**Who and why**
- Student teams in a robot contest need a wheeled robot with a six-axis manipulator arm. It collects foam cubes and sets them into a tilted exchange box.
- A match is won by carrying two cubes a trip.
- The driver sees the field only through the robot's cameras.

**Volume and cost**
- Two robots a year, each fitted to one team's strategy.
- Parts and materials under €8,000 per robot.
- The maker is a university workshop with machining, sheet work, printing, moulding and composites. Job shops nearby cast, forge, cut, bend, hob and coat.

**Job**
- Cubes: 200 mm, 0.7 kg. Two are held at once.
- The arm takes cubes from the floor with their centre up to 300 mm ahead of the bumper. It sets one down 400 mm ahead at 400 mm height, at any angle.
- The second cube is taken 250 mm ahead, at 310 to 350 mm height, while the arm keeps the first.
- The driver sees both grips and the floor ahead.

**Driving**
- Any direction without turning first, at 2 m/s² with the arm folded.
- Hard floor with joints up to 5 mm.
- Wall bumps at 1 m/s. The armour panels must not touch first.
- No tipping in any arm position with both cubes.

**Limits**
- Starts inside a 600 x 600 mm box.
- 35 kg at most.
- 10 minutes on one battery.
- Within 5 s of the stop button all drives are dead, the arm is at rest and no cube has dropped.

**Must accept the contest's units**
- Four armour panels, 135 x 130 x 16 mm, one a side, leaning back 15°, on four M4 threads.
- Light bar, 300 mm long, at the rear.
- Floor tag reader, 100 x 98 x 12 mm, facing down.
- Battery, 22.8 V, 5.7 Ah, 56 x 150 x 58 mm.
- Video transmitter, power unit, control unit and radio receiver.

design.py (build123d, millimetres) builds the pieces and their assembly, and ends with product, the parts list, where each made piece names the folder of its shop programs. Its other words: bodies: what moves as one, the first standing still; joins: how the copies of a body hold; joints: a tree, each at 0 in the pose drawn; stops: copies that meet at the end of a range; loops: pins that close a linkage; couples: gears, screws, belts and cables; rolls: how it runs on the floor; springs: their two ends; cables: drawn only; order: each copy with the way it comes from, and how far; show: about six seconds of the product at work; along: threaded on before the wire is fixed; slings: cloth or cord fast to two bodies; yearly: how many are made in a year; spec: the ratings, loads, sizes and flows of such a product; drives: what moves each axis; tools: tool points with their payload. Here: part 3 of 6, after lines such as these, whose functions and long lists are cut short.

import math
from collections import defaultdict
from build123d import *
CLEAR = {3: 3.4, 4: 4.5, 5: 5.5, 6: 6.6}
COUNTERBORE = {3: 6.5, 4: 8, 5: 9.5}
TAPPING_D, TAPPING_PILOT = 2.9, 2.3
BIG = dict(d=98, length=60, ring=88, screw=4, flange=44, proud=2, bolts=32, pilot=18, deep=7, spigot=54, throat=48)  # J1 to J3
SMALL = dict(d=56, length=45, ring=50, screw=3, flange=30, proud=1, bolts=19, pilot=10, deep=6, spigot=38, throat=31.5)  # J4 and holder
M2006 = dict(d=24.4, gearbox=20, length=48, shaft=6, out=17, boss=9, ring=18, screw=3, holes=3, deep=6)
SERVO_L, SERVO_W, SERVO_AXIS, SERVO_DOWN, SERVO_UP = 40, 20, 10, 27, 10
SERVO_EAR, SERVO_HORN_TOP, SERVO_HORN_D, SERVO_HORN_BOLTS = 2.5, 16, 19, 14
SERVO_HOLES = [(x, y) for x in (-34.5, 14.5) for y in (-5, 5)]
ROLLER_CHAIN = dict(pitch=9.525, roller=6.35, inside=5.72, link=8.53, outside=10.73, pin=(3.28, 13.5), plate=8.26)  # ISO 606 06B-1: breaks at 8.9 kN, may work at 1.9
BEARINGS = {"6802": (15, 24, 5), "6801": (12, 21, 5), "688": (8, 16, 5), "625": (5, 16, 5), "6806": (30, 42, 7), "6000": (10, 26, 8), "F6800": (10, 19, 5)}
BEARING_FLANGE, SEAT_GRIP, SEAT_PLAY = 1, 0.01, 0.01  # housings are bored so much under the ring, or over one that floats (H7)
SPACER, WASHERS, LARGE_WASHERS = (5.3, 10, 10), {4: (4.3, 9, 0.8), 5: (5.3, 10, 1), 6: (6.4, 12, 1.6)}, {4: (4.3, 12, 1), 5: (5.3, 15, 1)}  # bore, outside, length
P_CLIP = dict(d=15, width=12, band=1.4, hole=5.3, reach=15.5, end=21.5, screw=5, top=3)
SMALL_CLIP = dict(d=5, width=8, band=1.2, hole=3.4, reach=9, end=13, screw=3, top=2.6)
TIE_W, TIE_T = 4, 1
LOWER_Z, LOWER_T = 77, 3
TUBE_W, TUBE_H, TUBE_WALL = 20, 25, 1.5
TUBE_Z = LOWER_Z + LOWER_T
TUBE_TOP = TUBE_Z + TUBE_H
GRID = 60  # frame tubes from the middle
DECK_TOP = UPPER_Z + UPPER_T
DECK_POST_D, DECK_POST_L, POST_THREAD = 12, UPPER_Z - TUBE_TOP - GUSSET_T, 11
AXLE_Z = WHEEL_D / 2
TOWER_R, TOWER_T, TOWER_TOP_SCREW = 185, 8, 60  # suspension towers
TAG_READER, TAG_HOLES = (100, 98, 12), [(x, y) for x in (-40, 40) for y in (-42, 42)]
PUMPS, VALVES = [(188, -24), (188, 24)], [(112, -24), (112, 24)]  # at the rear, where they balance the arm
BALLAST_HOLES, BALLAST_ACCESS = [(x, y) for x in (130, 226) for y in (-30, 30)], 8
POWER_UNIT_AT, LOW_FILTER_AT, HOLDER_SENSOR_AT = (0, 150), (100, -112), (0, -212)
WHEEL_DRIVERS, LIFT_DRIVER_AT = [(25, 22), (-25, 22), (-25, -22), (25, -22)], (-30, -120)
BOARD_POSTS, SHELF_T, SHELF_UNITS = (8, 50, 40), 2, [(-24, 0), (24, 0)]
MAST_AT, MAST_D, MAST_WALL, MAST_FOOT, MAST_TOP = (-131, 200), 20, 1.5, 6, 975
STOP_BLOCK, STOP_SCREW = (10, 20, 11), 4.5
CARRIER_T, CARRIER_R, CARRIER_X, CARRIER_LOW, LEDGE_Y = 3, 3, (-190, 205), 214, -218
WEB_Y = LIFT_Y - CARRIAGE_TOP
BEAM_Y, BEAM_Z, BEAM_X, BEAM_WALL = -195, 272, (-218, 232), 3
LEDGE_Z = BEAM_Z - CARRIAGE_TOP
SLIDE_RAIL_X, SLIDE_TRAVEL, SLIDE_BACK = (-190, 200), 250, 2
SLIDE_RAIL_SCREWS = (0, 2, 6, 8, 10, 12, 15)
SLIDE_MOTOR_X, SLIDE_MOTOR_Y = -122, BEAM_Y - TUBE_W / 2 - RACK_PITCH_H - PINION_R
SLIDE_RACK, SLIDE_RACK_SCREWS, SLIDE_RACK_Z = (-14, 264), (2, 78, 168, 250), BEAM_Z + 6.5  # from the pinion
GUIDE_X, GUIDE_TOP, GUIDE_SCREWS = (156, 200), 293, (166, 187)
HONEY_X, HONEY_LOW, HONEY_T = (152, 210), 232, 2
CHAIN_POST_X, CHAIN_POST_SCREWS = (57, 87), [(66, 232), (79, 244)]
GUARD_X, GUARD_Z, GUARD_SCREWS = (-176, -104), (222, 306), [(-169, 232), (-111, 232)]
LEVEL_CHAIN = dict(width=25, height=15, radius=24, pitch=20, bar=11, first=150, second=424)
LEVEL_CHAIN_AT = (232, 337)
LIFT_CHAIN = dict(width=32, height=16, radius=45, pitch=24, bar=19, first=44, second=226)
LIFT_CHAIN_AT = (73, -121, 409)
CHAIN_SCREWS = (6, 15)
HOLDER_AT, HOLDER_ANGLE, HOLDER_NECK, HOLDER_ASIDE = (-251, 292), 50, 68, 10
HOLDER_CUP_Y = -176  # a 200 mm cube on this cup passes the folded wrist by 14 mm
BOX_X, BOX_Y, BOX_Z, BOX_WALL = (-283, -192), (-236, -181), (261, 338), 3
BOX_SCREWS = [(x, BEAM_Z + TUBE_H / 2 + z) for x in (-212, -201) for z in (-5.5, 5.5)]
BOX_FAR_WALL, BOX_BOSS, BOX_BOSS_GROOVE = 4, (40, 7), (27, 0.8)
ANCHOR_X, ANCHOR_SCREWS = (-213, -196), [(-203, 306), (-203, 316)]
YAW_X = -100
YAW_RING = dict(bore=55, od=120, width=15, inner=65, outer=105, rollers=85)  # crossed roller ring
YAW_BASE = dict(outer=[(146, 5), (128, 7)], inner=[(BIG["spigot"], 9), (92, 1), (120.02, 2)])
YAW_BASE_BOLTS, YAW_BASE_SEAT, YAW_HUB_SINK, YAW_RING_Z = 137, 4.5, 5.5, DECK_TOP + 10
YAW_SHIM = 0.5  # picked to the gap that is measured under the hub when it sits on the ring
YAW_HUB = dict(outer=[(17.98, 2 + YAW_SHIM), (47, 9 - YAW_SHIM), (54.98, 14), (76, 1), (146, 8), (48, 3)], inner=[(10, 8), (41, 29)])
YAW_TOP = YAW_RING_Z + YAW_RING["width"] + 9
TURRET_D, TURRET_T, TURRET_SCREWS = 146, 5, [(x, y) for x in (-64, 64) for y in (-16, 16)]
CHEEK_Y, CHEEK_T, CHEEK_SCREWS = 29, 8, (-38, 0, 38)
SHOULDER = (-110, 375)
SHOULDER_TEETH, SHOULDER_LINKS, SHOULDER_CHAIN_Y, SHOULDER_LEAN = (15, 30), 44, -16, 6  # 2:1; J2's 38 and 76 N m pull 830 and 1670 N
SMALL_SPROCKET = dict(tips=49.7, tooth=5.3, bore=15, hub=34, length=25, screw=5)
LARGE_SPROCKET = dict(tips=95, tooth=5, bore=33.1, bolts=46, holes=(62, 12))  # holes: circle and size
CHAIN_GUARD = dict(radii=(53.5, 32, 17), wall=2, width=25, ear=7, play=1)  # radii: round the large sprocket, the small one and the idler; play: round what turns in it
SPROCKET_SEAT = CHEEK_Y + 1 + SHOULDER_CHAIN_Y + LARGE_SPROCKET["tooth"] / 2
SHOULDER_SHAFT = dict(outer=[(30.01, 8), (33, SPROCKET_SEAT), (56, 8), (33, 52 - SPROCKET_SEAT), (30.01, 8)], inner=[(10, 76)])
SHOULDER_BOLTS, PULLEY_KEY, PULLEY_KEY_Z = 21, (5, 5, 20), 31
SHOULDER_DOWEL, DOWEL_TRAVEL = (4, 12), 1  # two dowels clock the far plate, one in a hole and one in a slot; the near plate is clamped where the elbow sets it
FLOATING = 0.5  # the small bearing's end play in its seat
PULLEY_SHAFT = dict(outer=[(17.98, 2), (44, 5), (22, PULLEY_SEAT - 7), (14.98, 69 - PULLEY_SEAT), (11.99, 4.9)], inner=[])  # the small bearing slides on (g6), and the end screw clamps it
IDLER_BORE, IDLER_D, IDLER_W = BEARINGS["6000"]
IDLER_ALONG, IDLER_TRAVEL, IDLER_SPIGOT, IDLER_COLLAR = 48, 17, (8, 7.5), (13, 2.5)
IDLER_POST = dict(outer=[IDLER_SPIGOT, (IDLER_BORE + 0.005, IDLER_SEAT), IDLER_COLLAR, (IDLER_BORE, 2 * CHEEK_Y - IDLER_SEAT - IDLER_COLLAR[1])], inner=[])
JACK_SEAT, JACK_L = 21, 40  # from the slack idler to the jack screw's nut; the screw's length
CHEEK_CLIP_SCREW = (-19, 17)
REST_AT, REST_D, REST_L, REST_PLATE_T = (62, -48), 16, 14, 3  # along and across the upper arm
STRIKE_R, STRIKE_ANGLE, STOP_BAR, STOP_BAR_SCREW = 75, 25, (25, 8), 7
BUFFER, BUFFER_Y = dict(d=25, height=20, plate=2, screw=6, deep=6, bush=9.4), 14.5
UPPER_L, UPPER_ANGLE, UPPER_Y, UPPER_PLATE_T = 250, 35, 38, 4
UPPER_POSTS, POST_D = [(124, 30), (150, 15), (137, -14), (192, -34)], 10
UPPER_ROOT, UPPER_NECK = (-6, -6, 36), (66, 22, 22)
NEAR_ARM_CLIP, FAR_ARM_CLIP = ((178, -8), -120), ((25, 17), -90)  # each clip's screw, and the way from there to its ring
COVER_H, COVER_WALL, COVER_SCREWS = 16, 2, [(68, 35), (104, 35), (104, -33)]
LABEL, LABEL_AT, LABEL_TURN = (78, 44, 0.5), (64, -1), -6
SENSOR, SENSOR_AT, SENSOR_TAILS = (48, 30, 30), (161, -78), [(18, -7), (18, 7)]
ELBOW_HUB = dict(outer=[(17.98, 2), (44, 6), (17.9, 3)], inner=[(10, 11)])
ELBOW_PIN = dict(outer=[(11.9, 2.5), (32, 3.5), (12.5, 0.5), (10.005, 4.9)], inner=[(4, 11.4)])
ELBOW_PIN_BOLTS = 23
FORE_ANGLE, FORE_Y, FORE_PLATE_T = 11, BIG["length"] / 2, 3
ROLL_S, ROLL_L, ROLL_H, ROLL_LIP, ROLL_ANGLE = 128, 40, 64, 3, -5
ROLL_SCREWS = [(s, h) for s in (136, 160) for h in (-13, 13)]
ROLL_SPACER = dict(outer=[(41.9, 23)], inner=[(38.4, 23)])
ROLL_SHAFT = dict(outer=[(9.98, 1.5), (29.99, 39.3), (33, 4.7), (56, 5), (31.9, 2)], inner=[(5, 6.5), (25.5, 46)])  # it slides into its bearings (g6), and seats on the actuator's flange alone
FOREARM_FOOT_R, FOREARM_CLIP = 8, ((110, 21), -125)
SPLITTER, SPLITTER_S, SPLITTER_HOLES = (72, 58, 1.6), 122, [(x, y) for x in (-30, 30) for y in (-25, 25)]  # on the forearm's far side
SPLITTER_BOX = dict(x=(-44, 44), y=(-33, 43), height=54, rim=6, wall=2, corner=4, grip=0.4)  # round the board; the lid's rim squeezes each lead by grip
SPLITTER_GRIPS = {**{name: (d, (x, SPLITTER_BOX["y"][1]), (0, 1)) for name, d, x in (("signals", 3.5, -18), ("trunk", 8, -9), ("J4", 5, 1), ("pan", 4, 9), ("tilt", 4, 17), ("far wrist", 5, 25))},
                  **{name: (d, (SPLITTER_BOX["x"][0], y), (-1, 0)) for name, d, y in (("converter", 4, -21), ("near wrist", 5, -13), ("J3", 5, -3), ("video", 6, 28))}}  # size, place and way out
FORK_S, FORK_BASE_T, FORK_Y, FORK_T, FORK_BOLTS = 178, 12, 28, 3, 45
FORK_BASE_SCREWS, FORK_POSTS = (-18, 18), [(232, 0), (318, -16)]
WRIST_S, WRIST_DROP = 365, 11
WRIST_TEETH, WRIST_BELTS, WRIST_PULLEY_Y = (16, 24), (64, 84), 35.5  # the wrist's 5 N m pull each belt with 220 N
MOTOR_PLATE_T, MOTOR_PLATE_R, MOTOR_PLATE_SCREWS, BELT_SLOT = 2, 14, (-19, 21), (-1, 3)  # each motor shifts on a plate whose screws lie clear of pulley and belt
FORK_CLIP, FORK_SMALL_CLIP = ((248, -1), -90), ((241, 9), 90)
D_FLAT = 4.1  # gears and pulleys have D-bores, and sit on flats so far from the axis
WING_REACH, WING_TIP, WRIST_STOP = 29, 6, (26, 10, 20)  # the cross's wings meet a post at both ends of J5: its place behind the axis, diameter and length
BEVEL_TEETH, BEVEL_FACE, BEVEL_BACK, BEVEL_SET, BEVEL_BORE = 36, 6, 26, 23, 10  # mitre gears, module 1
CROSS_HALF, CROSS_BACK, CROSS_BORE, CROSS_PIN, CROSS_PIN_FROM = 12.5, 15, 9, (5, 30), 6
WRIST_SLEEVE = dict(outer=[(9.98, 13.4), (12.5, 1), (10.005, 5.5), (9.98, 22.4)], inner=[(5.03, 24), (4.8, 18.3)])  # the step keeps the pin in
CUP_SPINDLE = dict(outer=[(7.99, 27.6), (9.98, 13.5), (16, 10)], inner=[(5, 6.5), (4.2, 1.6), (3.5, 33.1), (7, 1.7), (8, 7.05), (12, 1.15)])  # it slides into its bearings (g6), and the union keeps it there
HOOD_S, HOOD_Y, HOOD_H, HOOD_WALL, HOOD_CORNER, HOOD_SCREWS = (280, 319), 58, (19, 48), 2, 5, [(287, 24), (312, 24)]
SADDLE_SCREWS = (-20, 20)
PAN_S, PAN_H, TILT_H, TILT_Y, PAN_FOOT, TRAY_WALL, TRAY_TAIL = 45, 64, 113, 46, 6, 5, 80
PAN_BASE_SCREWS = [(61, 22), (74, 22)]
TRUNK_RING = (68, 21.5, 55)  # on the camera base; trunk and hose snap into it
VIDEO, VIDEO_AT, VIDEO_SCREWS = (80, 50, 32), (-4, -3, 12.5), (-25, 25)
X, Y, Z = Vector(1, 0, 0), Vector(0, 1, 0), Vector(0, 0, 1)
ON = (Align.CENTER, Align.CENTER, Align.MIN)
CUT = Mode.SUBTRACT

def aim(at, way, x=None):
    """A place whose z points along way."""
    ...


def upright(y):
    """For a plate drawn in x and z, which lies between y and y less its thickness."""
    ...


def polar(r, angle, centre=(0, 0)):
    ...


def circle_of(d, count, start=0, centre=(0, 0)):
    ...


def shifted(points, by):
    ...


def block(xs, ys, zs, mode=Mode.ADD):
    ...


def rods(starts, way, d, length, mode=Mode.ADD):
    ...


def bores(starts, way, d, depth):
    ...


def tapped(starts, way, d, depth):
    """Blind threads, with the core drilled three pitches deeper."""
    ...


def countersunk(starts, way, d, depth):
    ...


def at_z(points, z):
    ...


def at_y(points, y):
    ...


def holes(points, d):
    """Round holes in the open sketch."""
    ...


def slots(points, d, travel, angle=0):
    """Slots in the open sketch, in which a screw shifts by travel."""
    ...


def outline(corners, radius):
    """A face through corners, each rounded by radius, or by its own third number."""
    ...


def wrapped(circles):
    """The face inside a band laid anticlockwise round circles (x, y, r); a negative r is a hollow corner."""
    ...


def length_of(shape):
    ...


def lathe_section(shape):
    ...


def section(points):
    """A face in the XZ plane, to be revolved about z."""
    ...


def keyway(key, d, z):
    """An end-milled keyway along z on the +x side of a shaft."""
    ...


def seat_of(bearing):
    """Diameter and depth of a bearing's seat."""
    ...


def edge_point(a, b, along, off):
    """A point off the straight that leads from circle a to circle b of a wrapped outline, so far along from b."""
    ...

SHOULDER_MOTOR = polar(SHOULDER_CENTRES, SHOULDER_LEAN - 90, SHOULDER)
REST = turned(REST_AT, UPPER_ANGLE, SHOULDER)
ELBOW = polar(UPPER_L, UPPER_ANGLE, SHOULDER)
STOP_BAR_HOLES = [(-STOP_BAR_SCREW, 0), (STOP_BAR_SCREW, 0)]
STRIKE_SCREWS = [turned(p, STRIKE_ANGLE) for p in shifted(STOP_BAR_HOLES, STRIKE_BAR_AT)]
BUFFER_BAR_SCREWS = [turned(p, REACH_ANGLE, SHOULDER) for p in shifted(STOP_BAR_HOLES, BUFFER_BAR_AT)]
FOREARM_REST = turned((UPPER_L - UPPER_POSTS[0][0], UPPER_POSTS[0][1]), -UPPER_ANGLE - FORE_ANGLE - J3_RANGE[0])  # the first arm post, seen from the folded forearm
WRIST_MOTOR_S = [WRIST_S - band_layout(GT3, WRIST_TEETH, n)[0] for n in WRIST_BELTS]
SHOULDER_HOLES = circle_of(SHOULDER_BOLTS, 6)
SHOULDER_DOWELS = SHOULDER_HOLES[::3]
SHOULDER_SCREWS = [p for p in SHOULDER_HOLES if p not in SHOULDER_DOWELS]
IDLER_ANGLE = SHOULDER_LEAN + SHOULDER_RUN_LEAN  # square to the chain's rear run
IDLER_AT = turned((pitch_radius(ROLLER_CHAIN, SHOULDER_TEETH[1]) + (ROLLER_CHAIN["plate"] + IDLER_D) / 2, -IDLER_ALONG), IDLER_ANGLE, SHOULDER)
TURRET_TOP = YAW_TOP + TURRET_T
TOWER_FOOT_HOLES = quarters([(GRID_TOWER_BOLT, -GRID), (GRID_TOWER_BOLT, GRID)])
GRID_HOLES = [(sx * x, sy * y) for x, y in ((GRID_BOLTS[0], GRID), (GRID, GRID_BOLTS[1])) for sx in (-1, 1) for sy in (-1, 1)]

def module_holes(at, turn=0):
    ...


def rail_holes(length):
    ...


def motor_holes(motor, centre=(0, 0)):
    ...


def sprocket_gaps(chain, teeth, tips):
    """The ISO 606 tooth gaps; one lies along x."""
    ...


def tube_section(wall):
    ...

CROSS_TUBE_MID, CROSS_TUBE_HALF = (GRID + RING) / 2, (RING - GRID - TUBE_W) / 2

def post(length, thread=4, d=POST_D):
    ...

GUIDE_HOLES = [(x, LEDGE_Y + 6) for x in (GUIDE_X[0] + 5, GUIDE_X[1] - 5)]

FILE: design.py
SLIDE_RAIL_L, SLIDE_RAIL_MID = SLIDE_RAIL_X[1] - SLIDE_RAIL_X[0], sum(SLIDE_RAIL_X) / 2
SLIDE_RAIL_HOLES = [SLIDE_RAIL_MID + rail_holes(SLIDE_RAIL_L)[k] for k in SLIDE_RAIL_SCREWS]
SLIDE_STOP_X = SLIDE_RAIL_X[1] + STOP_BLOCK[0] / 2


def make_slide_beam():
    with BuildPart() as beam:
        extrude(Pos(BEAM_X[0], 0, 0) * tube_section(BEAM_WALL), BEAM_X[1] - BEAM_X[0], dir=X)
        bores([(x, 0, 0) for x in SLIDE_RAIL_HOLES] + [(SLIDE_STOP_X, y, 0) for y in (-STOP_SCREW, STOP_SCREW)], Z, 3, BEAM_WALL)
        for side, d in ((-1, CLEAR[3]), (1, 6)):  # the rack's screws go in through the far wall, and clamp the near one
            bores([(SLIDE_MOTOR_X + x, side * TUBE_W / 2, SLIDE_RACK_Z - BEAM_Z) for x in SLIDE_RACK_SCREWS], -side * Y, d, BEAM_WALL)
        bores([(x, -TUBE_W / 2, z - BEAM_Z) for x, z in BOX_SCREWS], Y, 3, BEAM_WALL)
    return beam.part


def make_beam_guide():
    with BuildPart() as guide:
        block(GUIDE_X, (LEDGE_Y, BEAM_Y - TUBE_W / 2 - 0.5), (LEDGE_Z, GUIDE_TOP))
        chamfer(guide.edges().filter_by(Axis.Z).group_by(Axis.Y)[-1], 1.5)
        bores(at_z(GUIDE_HOLES, LEDGE_Z), Z, TAPPING_PILOT, 10)
        bores([(x, LEDGE_Y, GUIDE_TOP - 6) for x in GUIDE_SCREWS], Y, TAPPING_PILOT, 9.5)
    return guide.part


def make_honeycomb_plate():
    (x0, x1), mid = HONEY_X, sum(HONEY_X) / 2
    with BuildPart() as plate:
        with BuildSketch():
            add(outline([(x0, HONEY_LOW), (x1, HONEY_LOW), (x1, GUIDE_TOP), (x0, GUIDE_TOP)], 3))
            with Locations(*[(mid + 17 * (i - (count - 1) / 2), HONEY_LOW + 11 + 14.5 * j) for j, count in enumerate((3, 2, 3)) for i in range(count)]):
                RegularPolygon(8, 6, rotation=30, mode=CUT)
            holes([(x, GUIDE_TOP - 6) for x in GUIDE_SCREWS], CLEAR[3])
        extrude(amount=HONEY_T)
    return plate.part


CHAIN_FAR_Y = BEAM_Y + LEVEL_CHAIN["width"] / 2
ANCHOR_Z = BEAM_Z + TUBE_H + 4
LEVEL_CHAIN_HOLES = [[(LEVEL_CHAIN_AT[0] - LEVEL_CHAIN[run] - s, LEVEL_CHAIN_AT[1] + way * LEVEL_CHAIN["radius"]) for s in CHAIN_SCREWS] for run, way in (("first", -1), ("second", 1))]
LIFT_CHAIN_HOLES = [(LIFT_CHAIN_AT[1] - LIFT_CHAIN["radius"], LIFT_CHAIN_AT[2] - LIFT_CHAIN["first"] - s) for s in CHAIN_SCREWS]


def make_chain_post():
    top, x1 = LIFT_CHAIN_AT[2] - LIFT_CHAIN["first"] - 3, CHAIN_POST_X[1]
    with BuildPart() as part:
        block(CHAIN_POST_X, (WEB_Y, WEB_Y + 10), (CARRIER_LOW + 10, BEAM_Z + 30))
        block(CHAIN_POST_X, (CHAIN_FAR_Y, WEB_Y + 14), (BEAM_Z + 30, BEAM_Z + 49))
        block((x1 - 9, x1), (WEB_Y - 1, WEB_Y + 14), (BEAM_Z + 49, top))
        bores(at_y(CHAIN_POST_SCREWS, WEB_Y), Y, TAPPING_PILOT, 10)
        bores(at_y(LEVEL_CHAIN_HOLES[0], CHAIN_FAR_Y), Y, TAPPING_PILOT, 10)
        bores([(x1, y, z) for y, z in LIFT_CHAIN_HOLES], -X, TAPPING_PILOT, 9)
    return part.part


def make_driver_guard():
    (x0, x1), (z0, z1) = GUARD_X, GUARD_Z
    with BuildPart() as guard:
        block(GUARD_X, (WEB_Y, WEB_Y + 20), GUARD_Z)
        block((x0 + 2, x1 - 2), (WEB_Y + 2, WEB_Y + 20), (z0 + 20, z1 - 2), CUT)
        block((x0 + 14, x1 - 14), (WEB_Y + 2, WEB_Y + 20), (z0, z0 + 20), CUT)
        with Locations(((x0 + x1) / 2, WEB_Y + 10, z1)):
            with GridLocations(32, 1, 2, 1):
                Box(24, 12, 6, mode=CUT)
        bores(at_y(GUARD_SCREWS, WEB_Y), Y, TAPPING_PILOT, 10)
    return guard.part

def make_holder_box():
    (x0, x1), (y0, y1), (z0, z1), (px, pz) = BOX_X, BOX_Y, BOX_Z, HOLDER_AT
    back = px + SMALL["d"] / 2 + 1
    with BuildPart() as box:
        block(BOX_X, BOX_Y, BOX_Z)
        block((back + 4, x1), BOX_Y, (z0 - 12, z0))  # meets the carrier when the slide is in
        rods([(px, y0, pz)], -Y, *BOX_BOSS)
        chamfer(box.edges().filter_by(GeomType.CIRCLE).sort_by(Axis.Y)[0], 3)
        with Locations(aim((px, y0 - BOX_BOSS[1], pz), Y)):
            Torus(BOX_BOSS_GROOVE[0] / 2, BOX_BOSS_GROOVE[1], mode=CUT)
        block((x0 + BOX_WALL, back), (y0 + BOX_WALL, y1 - BOX_FAR_WALL), (z0 + 2, z1), CUT)
        block((back, x1 - BOX_WALL), (y0 + BOX_WALL, y1 - BOX_WALL), (ANCHOR_Z, z1), CUT)
        block((BEAM_X[0], x1), (BEAM_Y - TUBE_W / 2, BEAM_Y + TUBE_W / 2 + 0.2), (BEAM_Z - 0.1, BEAM_Z + TUBE_H + 0.1), CUT)
        bores([(px, y1, pz)], -Y, SMALL["spigot"] + 0.3, BOX_FAR_WALL)
        bores([(px, y0 - BOX_BOSS[1], pz)], Y, 10, BOX_BOSS[1] + BOX_WALL)
        bores(at_y(circle_of(SMALL["ring"], 6, 0, HOLDER_AT), y1), -Y, CLEAR[3], BOX_FAR_WALL)
        bores(at_y(BOX_SCREWS, y0), Y, CLEAR[3], BEAM_Y - y0)
        bores(at_y(ANCHOR_SCREWS, y0), Y, CLEAR[3], BOX_WALL)
    return box.part


def make_chain_anchor():
    near, far = BOX_Y[0] + BOX_WALL, CHAIN_FAR_Y - 2
    with BuildPart() as anchor:  # stands in the holder's box, and carries the drag chain's moving end
        block(ANCHOR_X, (near, far), (ANCHOR_Z, ANCHOR_Z + 10))
        block(ANCHOR_X, (near, near + 10), (ANCHOR_Z, ANCHOR_SCREWS[1][1] + 5))
        block(ANCHOR_X, (far - 7.5, far), (ANCHOR_Z, LEVEL_CHAIN_HOLES[1][0][1] + 7))
        block((ANCHOR_X[0], BOX_X[1] - 1), (far - 7.5, far), (BOX_Z[1] + 1, LEVEL_CHAIN_HOLES[1][0][1] + 7))
        bores(at_y(ANCHOR_SCREWS, near), Y, TAPPING_PILOT, 9)
        bores(at_y(LEVEL_CHAIN_HOLES[1], far), -Y, TAPPING_PILOT, 7.5)
    return anchor.part


def make_square_tie(w, d):
    with BuildPart() as tie:
        with BuildSketch():
            RectangleRounded(w + 2 * TIE_T, d + 2 * TIE_T, TIE_T)
            Rectangle(w, d, mode=CUT)
        extrude(amount=TIE_W)
        block((w / 2 - 7, w / 2 - 1), (-d / 2 - 5, -d / 2 - 0.5), (-1, TIE_W + 1))
    return tie.part


def make_hole_plug():
    with BuildPart() as plug:
        revolve(section([(0, -1), (3.9, -1), (3.9, -12), (4.5, -12), (5.4, -10.4), (5.4, -10.1), (4.9, -10.1), (4.9, 0), (7, 0), (6, 1.5), (0, 2)]), Axis.Z)
        block((-6, 6), (-1, 1), (-12, -1), CUT)
        block((-1, 1), (-6, 6), (-12, -1), CUT)
    return plug.part


HOLDER_FACE_Y = BOX_Y[1] - BOX_FAR_WALL + SMALL["proud"]
HOLDER_CUP_Z = HOLDER_CUP_Y - HOLDER_FACE_Y


def make_holder_bracket():
    top, neck = HOLDER_CUP_Z + 26, (HOLDER_NECK - 6, HOLDER_NECK)
    with BuildPart() as bracket:  # the cup points along x
        rods([(0, 0, 0)], Z, SMALL["flange"], 6)
        extrude(Pos(0, 0, 6) * wrapped([(0, 0, 18), (HOLDER_NECK - 3, -11, 3), (HOLDER_NECK - 3, 47, 3), (30, 47, 3)]), 6)
        block(neck, (-11, 47), (6, top))
        rods([(neck[0], HOLDER_ASIDE, HOLDER_CUP_Z)], X, 28, 6)
        block((30, HOLDER_NECK - 3), (46, 50), (6, top))
        bores(at_z(circle_of(SMALL["bolts"], 6), 0), Z, CLEAR[3], 12)
        bores([(HOLDER_NECK, HOLDER_ASIDE, HOLDER_CUP_Z)], -X, 10.3, 6)
        extrude(Pos(0, 0, 6) * outline([(22, HOLDER_ASIDE - 5), (34, HOLDER_ASIDE - 11), (neck[0], HOLDER_ASIDE - 11, 0), (neck[0], HOLDER_ASIDE + 11, 0), (34, HOLDER_ASIDE + 11), (22, HOLDER_ASIDE + 5)], 4), 6,
                mode=CUT)  # for nut and hose
        bores([(42, 33, 6)], Z, 16, 6)
    return bracket.part


# ================================================================ arm base and shoulder, mostly
def make_yaw_base():
    with BuildPart() as base:
        revolve(lathe_section(YAW_BASE), Axis.Z)
        with Locations(*at_z(circle_of(BIG["ring"], 6), length_of(YAW_BASE))):
            CounterBoreHole(CLEAR[4] / 2, COUNTERBORE[4] / 2, length_of(YAW_BASE) - YAW_BASE_SEAT)
        bores(at_z(circle_of(YAW_RING["outer"], 8, 22.5), 0), Z, 5, 10)
        bores(at_z(circle_of(YAW_BASE_BOLTS, 6, 30), 0), Z, 4, 5)
    return base.part


def make_yaw_hub():
    top = YAW_TOP - DECK_TOP
    with BuildPart() as hub:
        revolve(lathe_section(YAW_HUB), Axis.Z)
        bores(at_z(circle_of(BIG["bolts"], 6), 0), Z, CLEAR[4], 8)
        bores(at_z(circle_of(YAW_RING["inner"], 8), top), -Z, CLEAR[5], 9)
        bores(at_z(circle_of(YAW_RING["inner"], 8), top), -Z, COUNTERBORE[5], YAW_HUB_SINK)
        bores(at_z(TURRET_SCREWS, top), -Z, 4, 8)
    return hub.part


def make_yaw_shim():
    with BuildPart() as shim:
        with BuildSketch():
            Circle(BIG["flange"] / 2)
            holes([(0, 0)], BIG["pilot"] + 0.5)
            holes(circle_of(BIG["bolts"], 6), CLEAR[4])
        extrude(amount=YAW_SHIM)
    return shim.part


CHEEK_HOLES = [(x, side * (CHEEK_Y + CHEEK_T / 2)) for x in CHEEK_SCREWS for side in (-1, 1)]
CHEEK_MOTOR, CHEEK_SHOULDER, CHEEK_REST, CHEEK_IDLER, *CHEEK_STOPS = shifted([SHOULDER_MOTOR, SHOULDER, REST, IDLER_AT, *BUFFER_BAR_SCREWS], (-YAW_X, -TURRET_TOP))
CHEEK_SLOT = polar(-IDLER_TRAVEL / 2, IDLER_ANGLE, CHEEK_IDLER)
CASE_MOTOR, CASE_IDLER = shifted([SHOULDER_MOTOR, IDLER_AT], (-SHOULDER[0], -SHOULDER[1]))  # the chain guard is drawn about the shoulder
CASE_ROUNDS = [(*at, r) for at, r in zip([(0, 0), CASE_MOTOR, CASE_IDLER], CHAIN_GUARD["radii"])]
CHAIN_GUARD_HOLES = [polar(26, 80), polar(26, 165), polar(38, 90, CASE_MOTOR)]
CHAIN_LID_HOLES = [polar(r + CHAIN_GUARD["wall"], angle, at) for (*at, r), angle in zip(CASE_ROUNDS, (190, 210))] + [edge_point(CASE_ROUNDS[2], CASE_ROUNDS[0], 48, CHAIN_GUARD["wall"])]


def make_turret_plate():
    with BuildPart() as plate:
        with BuildSketch():
            Circle(TURRET_D / 2)
            holes([(0, 0)], YAW_HUB["outer"][-1][0] + 0.2)
            holes(TURRET_SCREWS, CLEAR[4])
            with Locations((0, -54), (0, 54)):
                SlotOverall(60, 16, mode=CUT)
            holes([(-42, 0), (42, 0)], 22)
        extrude(amount=TURRET_T)
        countersunk(at_z(CHEEK_HOLES, 0), Z, 4, TURRET_T)
    return plate.part


def cheek_outline():
    nose = CHEEK_STOPS[1]
    return wrapped([(-44, 2, 2), (44, 2, 2), (*CHEEK_REST, 10), (*CHEEK_SHOULDER, 31), (nose[0] + 6, nose[1] + 32, -20), (*nose, 7), (nose[0] - 3, nose[1] - 28, -20), (*CHEEK_MOTOR, 52)])


def cheek_window():
    (sx, sz), (rx, rz) = CHEEK_SHOULDER, CHEEK_REST
    return outline([(sx + 30, sz + 10), (sx + 30, sz - 26), (rx - 33, rz - 39), (rx - 12, rz - 4)], 5)


def make_near_cheek():
    d, width = seat_of("6806")
    with BuildPart() as cheek:
        with BuildSketch():
            add(cheek_outline())
            with Locations(polar(JACK_SEAT - 5, IDLER_ANGLE, CHEEK_IDLER)):  # a square seat for the jack screw's nut
                RectangleRounded(10, 14, 2, rotation=IDLER_ANGLE)
            add(cheek_window(), mode=CUT)
            holes([CHEEK_MOTOR], BIG["spigot"])
            holes(shifted(CHAIN_GUARD_HOLES, CHEEK_SHOULDER), 3)
            holes(circle_of(BIG["ring"], 6, 0, CHEEK_MOTOR) + [CHEEK_REST, *CHEEK_STOPS], CLEAR[4])
            holes([CHEEK_SHOULDER], round(d - 3))
            slots([CHEEK_SLOT], IDLER_SPIGOT[0] + 0.2, IDLER_TRAVEL, IDLER_ANGLE)
        extrude(amount=CHEEK_T)
        bores([(*CHEEK_SHOULDER, CHEEK_T)], -Z, d, width)
        bores([(*CHEEK_IDLER, CHEEK_T / 2)], polar(1, IDLER_ANGLE), 4, JACK_SEAT)
        tapped([(x, 0, CHEEK_T / 2) for x in CHEEK_SCREWS], Y, 4, 12)
    return cheek.part


def make_far_cheek():
    with BuildPart() as cheek:
        with BuildSketch():
            add(cheek_outline())
            add(cheek_window(), mode=CUT)
            holes([polar(32, a, CHEEK_MOTOR) for a in (-30, 30, 90, 150, 210)], 25)
            for at, name in ((CHEEK_SHOULDER, "6806"), (CHEEK_MOTOR, "6801")):
                holes([at], BEARINGS[name][1] - 3)
            holes([CHEEK_CLIP_SCREW], 5)
            holes(CHEEK_STOPS, CLEAR[4])
            holes(shifted(CHAIN_LID_HOLES[2:], CHEEK_SHOULDER), 9)  # a driver reaches the lid's rear screw through it
            slots([CHEEK_SLOT], CLEAR[5], IDLER_TRAVEL, IDLER_ANGLE)
        extrude(amount=CHEEK_T)
        bores([(*CHEEK_SHOULDER, 0)], Z, *seat_of("6806"))
        bores([(*CHEEK_MOTOR, 0)], Z, seat_of("6801")[0], seat_of("6801")[1] + FLOATING)
        tapped([(x, 0, CHEEK_T / 2) for x in CHEEK_SCREWS], Y, 4, 12)
    return cheek.part


def make_rest_plate():
    (rx, rz) = CHEEK_REST
    with BuildPart() as plate:
        with BuildSketch():
            add(wrapped([(*CHEEK_MOTOR, 51), (rx + 18, rz - 22, 8), (rx, rz, 18)]))
            holes(circle_of(BIG["ring"], 6, 0, CHEEK_MOTOR) + [CHEEK_REST], CLEAR[4])
            holes([CHEEK_MOTOR], 64)
        extrude(amount=REST_PLATE_T)
    return plate.part


def make_rest_post():
    return post(BIG["length"])


def make_idler_post():
    with BuildPart() as part:  # its spigot slides in the near cheek
        revolve(lathe_section(IDLER_POST), Axis.Z)
        tapped([(0, 0, length_of(IDLER_POST))], -Z, 5, POST_THREAD)
    return part.part


def stop_bar(half, buffers=()):
    with BuildPart() as bar:
        Box(*STOP_BAR, 2 * half)
        for end in (-1, 1):
            tapped(at_z(STOP_BAR_HOLES, end * half), -end * Z, 4, 10)
        for z in buffers:
            bores([(0, -STOP_BAR[1] / 2, z)], Y, CLEAR[BUFFER["screw"]], STOP_BAR[1])
    return bar.part


def make_strike_bar():
    return stop_bar(UPPER_Y)


def make_buffer_bar():
    return stop_bar(CHEEK_Y, (-BUFFER_Y, BUFFER_Y))


def chain_guard_side(hub):
    """The guard's floor or its lid, which closes round the shoulder shaft, the idler's post and a hub on the motor's axis."""
    play = CHAIN_GUARD["play"]
    with BuildSketch() as face:
        add(wrapped(CASE_ROUNDS))
        with Locations(*CHAIN_LID_HOLES):
            Circle(CHAIN_GUARD["ear"] / 2)
        holes([(0, 0)], SHOULDER_SHAFT["outer"][1][0] + 2 * play)
        holes([CASE_MOTOR], hub + 2 * play)
        slots([polar(-IDLER_TRAVEL / 2, IDLER_ANGLE, CASE_IDLER)], IDLER_BORE + 0.6, IDLER_TRAVEL, IDLER_ANGLE)
    return face.sketch


def make_chain_guard():
    wall, width = CHAIN_GUARD["wall"], CHAIN_GUARD["width"]
    with BuildPart() as guard:  # a tray on the near cheek's inner face, round both sprockets, both runs and the idler
        extrude(chain_guard_side(BIG["flange"]), -width)
        extrude(Pos(0, 0, -wall) * wrapped([(x, y, r - wall) for x, y, r in CASE_ROUNDS]), -width, mode=CUT)
        bores(at_z(CHAIN_GUARD_HOLES, 0), -Z, CLEAR[3], wall)
        bores(at_z(circle_of(BIG["ring"], 6, 0, CASE_MOTOR)[1:3], 0), -Z, COUNTERBORE[4], wall)
        bores(at_z(CHAIN_LID_HOLES, -width), Z, TAPPING_PILOT, 9)
    return guard.part


def make_chain_guard_lid():
    with BuildPart() as lid:  # unscrewed, it slides back along the shafts for oiling
        extrude(chain_guard_side(SMALL_SPROCKET["hub"]), CHAIN_GUARD["wall"])
        bores(at_z(CHAIN_LID_HOLES, 0), Z, CLEAR[3], CHAIN_GUARD["wall"])
    return lid.part


SPROCKET_BOLTS, SPROCKET_Z = circle_of(LARGE_SPROCKET["bolts"], 6), SHOULDER_SHAFT["outer"][0][1] + SPROCKET_SEAT


def make_large_sprocket():
    circle, d = LARGE_SPROCKET["holes"]
    with BuildPart() as sprocket:
        with BuildSketch():
            Circle(LARGE_SPROCKET["tips"] / 2)
            add(sprocket_gaps(ROLLER_CHAIN, SHOULDER_TEETH[1], LARGE_SPROCKET["tips"]), mode=CUT)
            holes([(0, 0)], LARGE_SPROCKET["bore"])
            holes(SPROCKET_BOLTS, CLEAR[5])
            holes(circle_of(circle, 6, 30), d)
        extrude(amount=LARGE_SPROCKET["tooth"])
    return sprocket.part


DOWEL_SEAT = (SHOULDER_DOWEL[0] - 2 * SEAT_GRIP, 9)


def make_shoulder_shaft():
    length = length_of(SHOULDER_SHAFT)
    with BuildPart() as shaft:
        revolve(lathe_section(SHOULDER_SHAFT), Axis.Z)
        bores(at_z(SPROCKET_BOLTS, SPROCKET_Z), Z, 5, SHOULDER_SHAFT["outer"][2][1])
        tapped(at_z(SHOULDER_HOLES, 0), Z, 4, 9)
        tapped(at_z(SHOULDER_SCREWS, length), -Z, 4, 9)
        bores(at_z(SHOULDER_DOWELS, length), -Z, *DOWEL_SEAT)
    return shaft.part


def make_pulley_shaft():
    with BuildPart() as shaft:
        revolve(lathe_section(PULLEY_SHAFT), Axis.Z)
        extrude(keyway(PULLEY_KEY, 15, PULLEY_KEY_Z), 10, mode=CUT)
        bores(at_z(circle_of(BIG["bolts"], 6), 0), Z, CLEAR[4], 7)
        tapped([(0, 0, length_of(PULLEY_SHAFT))], -Z, 5, POST_THREAD)
    return shaft.part


# ================================================================ upper arm and elbow
DOWEL_SLIP = SHOULDER_DOWEL[0] + 0.02


def upper_outline():
    return wrapped([UPPER_ROOT, (REST_AT[0], REST_AT[1] + REST_D / 2 - 100, -100), (190, -18, 30), (UPPER_L, 0, 27), (UPPER_L + 22, 38, 8), (203, 42, -32), (104, 17, 30), UPPER_NECK])


def make_near_arm_plate():
    with BuildPart() as plate:
        with BuildSketch():
            add(upper_outline())
            holes(SHOULDER_HOLES + UPPER_POSTS + STRIKE_SCREWS, CLEAR[4])
            holes(NEAR_ARM_CLIP[:1], P_CLIP["screw"])
            holes([(0, 0)], 10)
            holes([(UPPER_L, 0)], seat_of("F6800")[0])
            holes(COVER_SCREWS, 3)
            with Locations((92, 0)):  # under the cover
                RectangleRounded(30, 48, 8, mode=CUT)
        extrude(amount=UPPER_PLATE_T)
    return plate.part


def make_far_arm_plate():
    s, h = SENSOR_AT
    with BuildPart() as plate:
        with BuildSketch():
            add(upper_outline())
            add(outline([(s - 12, h - 24), (s + 12, h - 24), (s + 12, -30), (s - 12, -30)], 6))
            holes(SHOULDER_SCREWS + UPPER_POSTS + STRIKE_SCREWS + circle_of(BIG["bolts"], 6, 0, (UPPER_L, 0)), CLEAR[4])
            holes(SHOULDER_DOWELS[:1], DOWEL_SLIP)
            slots(SHOULDER_DOWELS[1:], DOWEL_SLIP, DOWEL_TRAVEL)
            holes(FAR_ARM_CLIP[:1], P_CLIP["screw"])
            holes([(0, 0)], 10)
            holes([(UPPER_L, 0)], 18.1)
            holes(module_holes(SENSOR_AT, 90), CLEAR[3])
            with Locations((76, -4)):
                RectangleRounded(76, 42, 14, mode=CUT)
        extrude(amount=UPPER_PLATE_T)
    return plate.part


def make_arm_post():
    return post(2 * UPPER_Y)


def make_shoulder_cover():
    corners = [(18, -28), (40, -37), (112, -39), (116, 20), (112, 43), (62, 43), (18, 24)]
    with BuildPart() as cover:
        extrude(outline(corners, 6), COVER_H)
        chamfer(cover.edges().group_by(Axis.Z)[-1], 1)
        with BuildSketch():
            add(outline(corners, 6))
            offset(amount=-COVER_WALL)
        extrude(amount=COVER_H - COVER_WALL, mode=CUT)
        rods(at_z(COVER_SCREWS, 0), Z, 9.5, COVER_H - 1)
        with Locations(*at_z(COVER_SCREWS, COVER_H)):
            CounterBoreHole(CLEAR[3] / 2, COUNTERBORE[3] / 2, COVER_H - 4.5)
        block((108, 120), (2, 16), (0, 13), CUT)  # cable way
    return cover.part


def make_label_plate():
    with BuildPart() as label:
        with BuildSketch():
            RectangleRounded(*LABEL[:2], 1.5)
        extrude(amount=LABEL[2])
    return label.part


def make_elbow_hub():
    with BuildPart() as hub:
        revolve(lathe_section(ELBOW_HUB), Axis.Z)
        bores(at_z(circle_of(BIG["bolts"], 6), 0), Z, CLEAR[4], 8)
    return hub.part


def make_elbow_pin():
    with BuildPart() as pin:
        revolve(lathe_section(ELBOW_PIN), Axis.Z)
        bores(at_z(circle_of(ELBOW_PIN_BOLTS, 4), 0), Z, 3, length_of(ELBOW_PIN))
    return pin.part


# ================================================================ forearm and wrist
def forearm_outline():
    front, foot = ROLL_S + ROLL_L - 3, (FOREARM_REST[0], FOREARM_REST[1] + REST_D / 2 + FOREARM_FOOT_R, FOREARM_FOOT_R)
    with BuildSketch() as face:  # the foot stands on a buffer when the arm is folded
        add(wrapped([(0, 0, 50), (75, -60, -30), foot, (137, -46, -12), (front, -28, 6), (front, 34, 6), (118, 34, 6), (80, 64, -32)]))
        holes(circle_of(BIG["ring"], 6, 90) + ROLL_SCREWS, CLEAR[4])
        holes(PAN_BASE_SCREWS, CLEAR[3])
        with Locations((88, -4)):
            SlotOverall(52, 30, mode=CUT)
    return face.sketch


def make_near_forearm_plate():
    with BuildPart() as plate:
        with BuildSketch():
            add(forearm_outline())
            holes([(0, 0)], 12.1)
            holes(FOREARM_CLIP[:1], P_CLIP["screw"])
        extrude(amount=FORE_PLATE_T)
        countersunk(at_z(circle_of(ELBOW_PIN_BOLTS, 4), FORE_PLATE_T), -Z, 3, FORE_PLATE_T)
    return plate.part


SPLITTER_POSTS = shifted(SPLITTER_HOLES, (SPLITTER_S, 0))  # the rear two screw into the plate, the front two through it into the roll housing


def make_far_forearm_plate():
    with BuildPart() as plate:
        with BuildSketch():
            add(forearm_outline())
            holes([(0, 0)], BIG["spigot"] + 0.2)
            holes(SPLITTER_POSTS[:2], 3)
            holes(SPLITTER_POSTS[2:], CLEAR[3])
        extrude(amount=FORE_PLATE_T)
    return plate.part


SPLITTER_LID_HOLES = [(x - math.copysign(SPLITTER_BOX["corner"], x), y - math.copysign(SPLITTER_BOX["corner"], y)) for x in SPLITTER_BOX["x"] for y in SPLITTER_BOX["y"]]


def splitter_shell(depth):
    """One half of the box, from the split to its floor, with half of each lead's clamp."""
    (x0, x1), (y0, y1), split, _, wall, corner, grip = SPLITTER_BOX.values()
    with BuildPart() as shell:
        extrude(Pos(0, 0, split) * outline([(x0, y0), (x1, y0), (x1, y1), (x0, y1)], corner), depth + math.copysign(wall, depth))
        with BuildSketch(Plane.XY.offset(split)) as room:
            add(outline([(x0 + wall, y0 + wall), (x1 - wall, y0 + wall), (x1 - wall, y1 - wall), (x0 + wall, y1 - wall)], 0))
            holes(SPLITTER_LID_HOLES, 2 * corner - 1)
        extrude(room.sketch, depth, mode=CUT)
        for d, at, way in SPLITTER_GRIPS.values():
            bores([(*at, split)], -Vector(way), d - grip, wall)
    return shell.part


def make_splitter_box():
    wall, split = SPLITTER_BOX["wall"], SPLITTER_BOX["height"]
    with BuildPart() as box:  # its floor lies on the forearm plate
        add(splitter_shell(wall - split))
        rods(at_z(SPLITTER_HOLES, 0), Z, 7, BOARD_POSTS[0])
        bores(at_z(SPLITTER_HOLES, 0), Z, CLEAR[3], BOARD_POSTS[0])
        bores(at_z(shifted(ROLL_SCREWS, (-SPLITTER_S, 0)), 0), Z, COUNTERBORE[4] + 0.4, wall + 1)
        bores(at_z(SPLITTER_LID_HOLES, split), -Z, TAPPING_PILOT, 10)
    return box.part


def make_splitter_lid():
    with BuildPart() as lid:
        add(splitter_shell(SPLITTER_BOX["rim"]))
        bores(at_z(SPLITTER_LID_HOLES, SPLITTER_BOX["height"]), Z, CLEAR[3], SPLITTER_BOX["rim"] + SPLITTER_BOX["wall"])
    return lid.part


def roll_outline():
    return outline([(x * FORE_Y, y * ROLL_H / 2) for x, y in ((-1, -1), (1, -1), (1, 1), (-1, 1))], 4)


def make_roll_housing():
    d = seat_of("6806")[0]
    with BuildPart() as housing:  # z runs along the forearm, y is up
        extrude(roll_outline(), ROLL_L)
        Hole(SMALL["spigot"] / 2)  # centres the actuator on the bearings
        bores([(0, 0, ROLL_LIP)], Z, d, ROLL_L)
        bores(at_z(circle_of(SMALL["ring"], 6), 0), Z, CLEAR[3], ROLL_L)
        for side in (-1, 1):
            tapped([(side * FORE_Y, h, s - ROLL_S) for s, h in ROLL_SCREWS], -side * X, 4, 8)
        tapped([(-FORE_Y, h, s - ROLL_S) for s, h in SPLITTER_POSTS[2:]], X, 3, 6)
        tapped([(x, ROLL_H / 2, ROLL_L - 12) for x in SADDLE_SCREWS], -Y, 3, 7)
    return housing.part


def make_roll_spacer():
    with BuildPart() as ring:
        revolve(lathe_section(ROLL_SPACER), Axis.Z)
    return ring.part


FORK_HOLES = [polar(FORK_BOLTS / 2, a) for a in (60, 120, 240, 300)]


def make_roll_shaft():
    with BuildPart() as shaft:
        revolve(lathe_section(ROLL_SHAFT), Axis.Z)
        bores(at_z(circle_of(SMALL["bolts"], 6), 0), Z, CLEAR[3], 6.5)
        bores(at_z(FORK_HOLES, 45.5), Z, 4, 5)
    return shaft.part


def make_cable_saddle():
    with BuildPart() as saddle:
        block((-26, 26), (-7, 7), (0, 3))
        rods([(0, -7, 17)], Y, 30, 14)
        bores([(0, -7, 17)], Y, 24, 14)
        block((-3, 3), (-7, 7), (20, 40), CUT)
        bores([(x, 0, 0) for x in SADDLE_SCREWS], Z, CLEAR[3], 3)
    return saddle.part


def make_fork_base():
    with BuildPart() as base:
        with BuildSketch():
            RectangleRounded(2 * FORK_Y, 54, 4)
            holes([(0, 0)], 32.2)
            holes(FORK_HOLES, CLEAR[4])
        extrude(amount=FORK_BASE_T)
        for side in (-1, 1):
            tapped([(side * FORK_Y, h, FORK_BASE_T / 2) for h in FORK_BASE_SCREWS], -side * X, 4, 8)
    return base.part


FORK_BASE_HOLES = [(FORK_S + FORK_BASE_T / 2, h) for h in FORK_BASE_SCREWS]


def fork_plate(motor_s, screws):
    with BuildPart() as plate:
        with BuildSketch():
            add(wrapped([(FORK_S + 4, -22, 4), (320, -16, 8), (WRIST_S, 0, 19), (314, 24, 6), (285, 24, 6), (245, 60, -38), (FORK_S + 4, 22, 4)]))
            holes(FORK_BASE_HOLES + FORK_POSTS, CLEAR[4])
            holes([(WRIST_S, 0)], seat_of("F6800")[0])
            slots([(motor_s + sum(BELT_SLOT) / 2, 0)], M2006["d"] + 0.2, BELT_SLOT[1] - BELT_SLOT[0])  # guides the motor as it shifts
            holes([(209, 0)], 24)
            holes(HOOD_SCREWS + [(motor_s + s, 0) for s in MOTOR_PLATE_SCREWS], 3)
            for at, d in screws:
                holes([at], d)
        extrude(amount=FORK_T)
    return plate.part


def make_wrist_motor_plate():
    middle = sum(BELT_SLOT) / 2
    ends = [(s - middle, 0) for s in MOTOR_PLATE_SCREWS]
    with BuildPart() as plate:  # about the motor's axis
        with BuildSketch():
            for end in ends:
                add(wrapped([(0, 0, MOTOR_PLATE_R), (end[0] + math.copysign(2, end[0]), 0, 4)]))
            holes([(0, 0)], M2006["boss"] + 0.2)
            holes(motor_holes(M2006), 3.2)
            slots(ends, 3.2, BELT_SLOT[1] - BELT_SLOT[0])
        extrude(amount=MOTOR_PLATE_T)
    return plate.part


def make_near_fork_plate():
    return fork_plate(WRIST_MOTOR_S[0], [(FORK_CLIP[0], P_CLIP["screw"])])


def make_far_fork_plate():
    return fork_plate(WRIST_MOTOR_S[1], [(FORK_SMALL_CLIP[0], SMALL_CLIP["screw"]), ((WRIST_S - WRIST_STOP[0], 0), CLEAR[4])])


def make_fork_post():
    return post(2 * FORK_Y)


def cross_outline():
    return outline([(x * 10.5, y * CROSS_HALF) for x, y in ((-1, -1), (1, -1), (1, 1), (-1, 1))], 2)


WING_Z = WRIST_STOP[1] / 2


def wing_outline():
    half = [(WING_REACH, -CROSS_HALF, 1), (WING_REACH, WING_TIP - CROSS_HALF), (10.5, CROSS_HALF)]
    return outline(half + [(-x, *rest) for x, *rest in half[::-1]], 2)


def make_wrist_cross():
    d, width = seat_of("688")
    with BuildPart() as cross:  # the cup's axis is z, the pitch axis y
        extrude(Pos(0, 0, -CROSS_BACK) * cross_outline(), CROSS_BACK + CROSS_HALF)
        extrude(Pos(0, 0, WING_Z) * wing_outline(), CROSS_HALF - WING_Z)
        Hole(CROSS_BORE / 2)
        for z, way in ((CROSS_HALF, -Z), (-CROSS_BACK, Z)):
            bores([(0, 0, z)], way, d, width)
            bores([(0, 0, z)], way, round(d - 3), width + 0.5)
        for side in (-1, 1):
            bores([(0, 0, 0)], side * Y, CROSS_PIN[0] - 2 * SEAT_GRIP, CROSS_HALF)
    return cross.part


SLEEVE_Y = CROSS_HALF + 0.1
SLEEVE_FLATS = [(0, WRIST_SLEEVE["outer"][0][1]), (WRIST_PULLEY_Y - SLEEVE_Y, length_of(WRIST_SLEEVE))]  # under the gear and under the pulley
SPINDLE_FLAT = (CUP_SPINDLE["outer"][0][1], CUP_SPINDLE["outer"][0][1] + CUP_SPINDLE["outer"][1][1])


def make_wrist_sleeve():
    with BuildPart() as sleeve:
        revolve(lathe_section(WRIST_SLEEVE), Axis.Z)
        for span in SLEEVE_FLATS:
            block((D_FLAT, BEVEL_BORE), (-BEVEL_BORE, BEVEL_BORE), span, CUT)
    return sleeve.part


def make_cup_spindle():
    with BuildPart() as spindle:  # M5 for the rotary union, M8 x 1 and an O-ring for the cup
        revolve(lathe_section(CUP_SPINDLE), Axis.Z)
        block((D_FLAT, BEVEL_BORE), (-BEVEL_BORE, BEVEL_BORE), SPINDLE_FLAT, CUT)
    return spindle.part

def make_wrist_cover():
    (s0, s1), (h0, h1) = HOOD_S, HOOD_H
    with BuildPart() as hood:
        block(HOOD_S, (-HOOD_Y, HOOD_Y), HOOD_H)
        chamfer(hood.edges().filter_by(Axis.X).group_by(Axis.Z)[-1], 1.5)
        chamfer(hood.edges().filter_by(Axis.Y).group_by(Axis.Z)[0].sort_by(Axis.X)[0], HOOD_CORNER)
        block(HOOD_S, (HOOD_WALL - HOOD_Y, HOOD_Y - HOOD_WALL), (h0, h1 - HOOD_WALL), CUT)
        for side in (-1, 1):
            rods(at_y(HOOD_SCREWS, side * HOOD_Y), -side * Y, 8, HOOD_Y - FORK_Y - FORK_T)
            bores(at_y(HOOD_SCREWS, side * HOOD_Y), -side * Y, CLEAR[3], HOOD_Y)
        with Locations(((s0 + s1) / 2, 0, h1)):
            with GridLocations(13, 26, 3, 4):
                Box(4, 17, 3 * HOOD_WALL, mode=CUT)
    return hood.part


PAN_SERVO_HOLES = [(PAN_S - x, y) for x, y in SERVO_HOLES]
PAN_TOP = PAN_H + SERVO_HORN_TOP
TILT_SERVO_HOLES = [(-x, TILT_H - PAN_TOP + y) for x, y in SERVO_HOLES]
TRAY_Y = TILT_Y - SERVO_HORN_TOP
TRAY_SCREWS = circle_of(SERVO_HORN_BOLTS, 2)
VIDEO_FLOOR, VIDEO_FAR = VIDEO_AT[2] - VIDEO[2] / 2, VIDEO_AT[1] - VIDEO[1] / 2
VIDEO_HOLES = [(VIDEO_AT[0] + x, VIDEO_FLOOR + 4) for x in VIDEO_SCREWS]


def make_camera_base():
    with BuildPart() as base:
        block((54, 80), (-FORE_Y, FORE_Y), (14, 32))
        block((PAN_S - 19, PAN_S + 39), (-13, 13), (31, PAN_H))
        rods([TRUNK_RING], X, P_CLIP["d"] + 4, P_CLIP["width"])
        bores([TRUNK_RING], X, P_CLIP["d"], P_CLIP["width"])
        with Locations(TRUNK_RING):
            block((0, P_CLIP["width"]), (-2.5, 2.5), (0, P_CLIP["d"]), CUT)
        block((PAN_S - SERVO_AXIS - 0.3, PAN_S + SERVO_L - SERVO_AXIS + 0.3), (-SERVO_W / 2 - 0.3, SERVO_W / 2 + 0.3), (PAN_H - SERVO_DOWN - 1, PAN_H), CUT)
        block((PAN_S + 8, PAN_S + 20), (-13, 13), (PAN_H - SERVO_DOWN - 1, PAN_H - 14), CUT)  # cable way
        bores([(0, -FORE_Y, 0)], Y, BIG["d"] + 3, 2 * FORE_Y)
        bores(at_z(PAN_SERVO_HOLES, PAN_H), -Z, TAPPING_PILOT, 9)
        for side in (-1, 1):
            bores(at_y(PAN_BASE_SCREWS, side * FORE_Y), -side * Y, TAPPING_PILOT, 10)
    return base.part


def make_pan_bracket():
    face, axis = TILT_Y - SERVO_EAR, TILT_H - PAN_TOP
    with BuildPart() as bracket:
        Cylinder(12, PAN_FOOT, align=ON)
        block((-12, 12), (0, face), (0, PAN_FOOT))
        extrude(upright(face) * outline([(-12, 0, 0), (12, 0, 0), (40, axis - 16), (40, axis + 14), (-20, axis + 14), (-20, axis - 16)], 3), 7)
        block((-SERVO_AXIS - 0.3, SERVO_L - SERVO_AXIS + 0.3), (face - 7, face), (axis - SERVO_W / 2 - 0.3, axis + SERVO_W / 2 + 0.3), CUT)
        bores(at_y(TILT_SERVO_HOLES, face), -Y, TAPPING_PILOT, 7)
        bores(at_z(circle_of(SERVO_HORN_BOLTS, 4, 45), 0), Z, CLEAR[3], PAN_FOOT)
    return bracket.part


def make_camera_tray():
    floor, far = VIDEO_FLOOR, VIDEO_FAR
    with BuildPart() as tray:  # about the tilt axis
        extrude(Pos(0, 0, floor) * outline([(-TRAY_TAIL, -16), (-48, far - 3), (38, far - 3), (38, TRAY_Y), (-48, TRAY_Y), (-TRAY_TAIL, 12)], 3), -3)
        extrude(upright(TRAY_Y) * outline([(-26, floor, 0), (26, floor, 0), (10, 11), (-10, 11)], 4), TRAY_WALL)
        block((-36, 28), (far - 3, far), (floor, floor + 8))
        bores(at_y(TRAY_SCREWS, TRAY_Y), -Y, CLEAR[3], TRAY_WALL)
        bores(at_y(VIDEO_HOLES, far), -Y, CLEAR[3], 3)
    return tray.part


# ================================================================ where each copy sits, what carries it, and the order of assembly
places, bodies, joins = defaultdict(list), defaultdict(list, frame=[]), []
HERE, FLIP = Location(), Rot(180, 0, 0)


def way_at(at, way):
    return [round(v, 5) + 0 for v in (at * Pos(way)).position - at.position]


def point_at(at, *point):
    return [round(v, 3) + 0 for v in (at * Pos(*point or (0, 0, 0))).position]


def facing(at, points, way):
    """Places at points of the frame at, each with its z along way."""
    return [at * aim(p, way) for p in points]


class Bench:
    """One sub-assembly and its steps. A way is given in the copy's own coordinates and points to where it comes from."""

    def __init__(self, name):
        self.name, self.steps = name, []

    def step(self, names, way, travel, **more):
        self.steps.append({"put": names, **({"from": way, "travel": travel} if self.steps and not more else {}), **more})

    def unit(self, parts, way=Z, travel=150, **more):
        names = []
        for piece, body, at in parts:
            places[piece].append(at)
            names.append(f"{piece}-{len(places[piece])}")
            bodies[body].append(names[-1])
        self.step(names, way_at(parts[0][2], way), travel, **more)
        return names

    def put(self, piece, body, at, way=Z, travel=150, **more):
        return self.unit([(piece, body, at)], way, travel, **more)[0]

    def many(self, piece, body, spots, way=Z, travel=60):
        ways = defaultdict(list)
        for at in spots:
            ways[tuple(way_at(at, way))].append((piece, body, at))
        return [name for parts in ways.values() for name in self.unit(parts, way, travel)]

    def screws(self, kind, d, length, body, at, points, way, travel=None):
        piece = f"Tapping screw {d}x{length}" if kind == "Tapping" else f"{kind} screw M{d}x{length}"
        return self.many(piece, body, facing(at, points, way), travel=travel or length + 2)

    def nuts(self, d, body, at, points, way):
        return self.many(f"Lock nut M{d}", body, facing(at, points, way), travel=12)

    def bearing(self, name, outer_body, inner_body, at, seat, way=Z):
        outer, inner = self.unit([(f"Bearing {name} outer ring", outer_body, at), (f"Bearing {name} inner ring", inner_body, at)], way, 50)
        joins.append([outer, seat, "press"])
        return inner

    def mount(self, other, way, travel=200, **more):
        self.steps.append({"group": other.name, "steps": other.steps})
        self.steps.append({"put": [f"@{other.name}"], **(more or {"from": list(way), "travel": travel})})


def gearmotor(bench, kind, fixed, moving, at, shaft_at, way=-Z, travel=100):
    return bench.unit([(f"{kind} gearbox", fixed, at), (f"{kind} motor", fixed, at), (f"{kind} shaft", moving, shaft_at)], way, travel)[::2]


def actuator(bench, kind, fixed, moving, at, output_at=None, way=-Z, travel=100, **more):
    return bench.unit([(f"{kind} case", fixed, at), (f"{kind} output", moving, output_at or at)], way, travel, **more)


def boxed(bench, piece, at, seat, body="frame", length=8, kind="Button"):
    """A unit on a plate of thickness seat, held by two screws from behind."""
    name = bench.put(piece, body, at)
    bench.screws(kind, 3, length, body, at, at_z(module_holes((0, 0)), -seat), -Z)
    return name


def taped(bench, piece, body, at, on, travel=60):
    name = bench.put(piece, body, at, travel=travel)
    joins.append([name, on, "glue"])  # double-sided foam tape
    return name


def hinge(name, on, moves, at, axis=Z, **more):
    joints.append({"name": name, "type": "hinge", "on": on, "moves": moves, "at": point_at(at), "axis": way_at(at, axis), **more})


def drive(joint, by, rated, peak, speed, **more):
    drives.append({"joint": joint, "by": by, "rated": rated, "peak": peak, "speed": speed, "brake": False, **more})


robot, joints, drives, couples, loops, springs, stops, wheels, clips = Bench("robot"), [], [], [], [], [], [], [], {}
SIDES = [Rot(0, 0, 90 * k) for k in range(4)]  # rear, far, front, near
CORNERS = {name: Rot(0, 0, 45 + 90 * k) for k, name in enumerate(("rear right", "front right", "front left", "rear left"))}
UPPER = Pos(SHOULDER[0], 0, SHOULDER[1]) * Rot(0, -UPPER_ANGLE, 0)
FORE = Pos(ELBOW[0], 0, ELBOW[1]) * Rot(0, 0, 180) * Rot(0, -FORE_ANGLE, 0)  # its +y is the near side
FORK = FORE * Rot(ROLL_ANGLE, 0, 0)
WRIST = FORK * Pos(WRIST_S, 0, 0) * Rot(0, WRIST_DROP, 0)
CUP = WRIST * aim((0, 0, 0), X, -Z)
PAN = FORE * Pos(PAN_S, 0, PAN_TOP)
TILT = FORE * Pos(PAN_S, 0, TILT_H)
HOLDER = aim((HOLDER_AT[0], HOLDER_FACE_Y, HOLDER_AT[1]), Y, (-polar(1, HOLDER_ANGLE)[0], 0, polar(1, HOLDER_ANGLE)[1]))
HEAD = Pos(*MAST_AT, MAST_TOP)


def radial(corner, r):
    """On a wheel's axle, z outward and y up."""
    return corner * aim((r, 0, AXLE_Z), X, Y)


def lay_frame():
    """The frame is bolted up on its back, so that the sleeves drop into the tubes."""
    robot.many("Long tube", "frame", [Pos(0, y, TUBE_Z) for y in (-GRID, GRID)])
    for side in (-1, 1):
        robot.many("Cross tube", "frame", [Pos(x, side * CROSS_TUBE_MID, TUBE_Z) * Rot(0, 0, 90 * side) for x in (-GRID, GRID)])
    robot.many("Crush sleeve", "frame", facing(HERE, at_z(GRID_HOLES + TOWER_FOOT_HOLES, TUBE_Z), Z), -Z, 30)
    deck = robot.put("Lower deck", "frame", Pos(0, 0, LOWER_Z), -Z)
    robot.screws("Button", 4, 35, "frame", HERE, at_z(GRID_HOLES, TUBE_TOP), Z)
    robot.nuts(4, "frame", HERE, at_z(GRID_HOLES, LOWER_Z), -Z)
    robot.many("Suspension tower", "frame", [radial(c, TOWER_R) for c in CORNERS.values()], Y, 120)
    robot.screws("Button", 4, 40, "frame", HERE, at_z(TOWER_FOOT_HOLES, LOWER_Z), -Z)
    robot.put("Ballast block", "frame", Pos(0, 0, LOWER_Z), -Z, 40)
    robot.screws("Button", 4, 12, "frame", HERE, at_z(BALLAST_HOLES, TUBE_Z), Z)
    robot.put("Tag reader", "frame", Pos(0, 0, LOWER_Z - TAG_READER[2]), -Z, 40)
    robot.screws("Button", 3, 8, "frame", HERE, at_z(TAG_HOLES, TUBE_Z), Z)
    for piece, spots, turn in (("Vacuum pump", PUMPS, 0), ("Vacuum valve", VALVES, 90), ("Referee power unit", [POWER_UNIT_AT], 90), ("Vacuum sensor", [HOLDER_SENSOR_AT], 0)):
        for spot in spots:
            boxed(robot, piece, Pos(*spot, TUBE_Z) * Rot(0, 0, turn), LOWER_T)
    for at in [Pos(*p, TUBE_Z) for p in WHEEL_DRIVERS] + [Pos(*LIFT_DRIVER_AT, TUBE_Z) * Rot(0, 0, 90)]:
        taped(robot, "Motor driver C620", "frame", at, deck, 120)


def lay_tower_nut(at, thread):
    robot.put(f"Washer M{thread}", "frame", at * FLIP, travel=15)
    robot.nuts(thread, "frame", at, [(0, 0, -WASHERS[thread][2])], -Z)
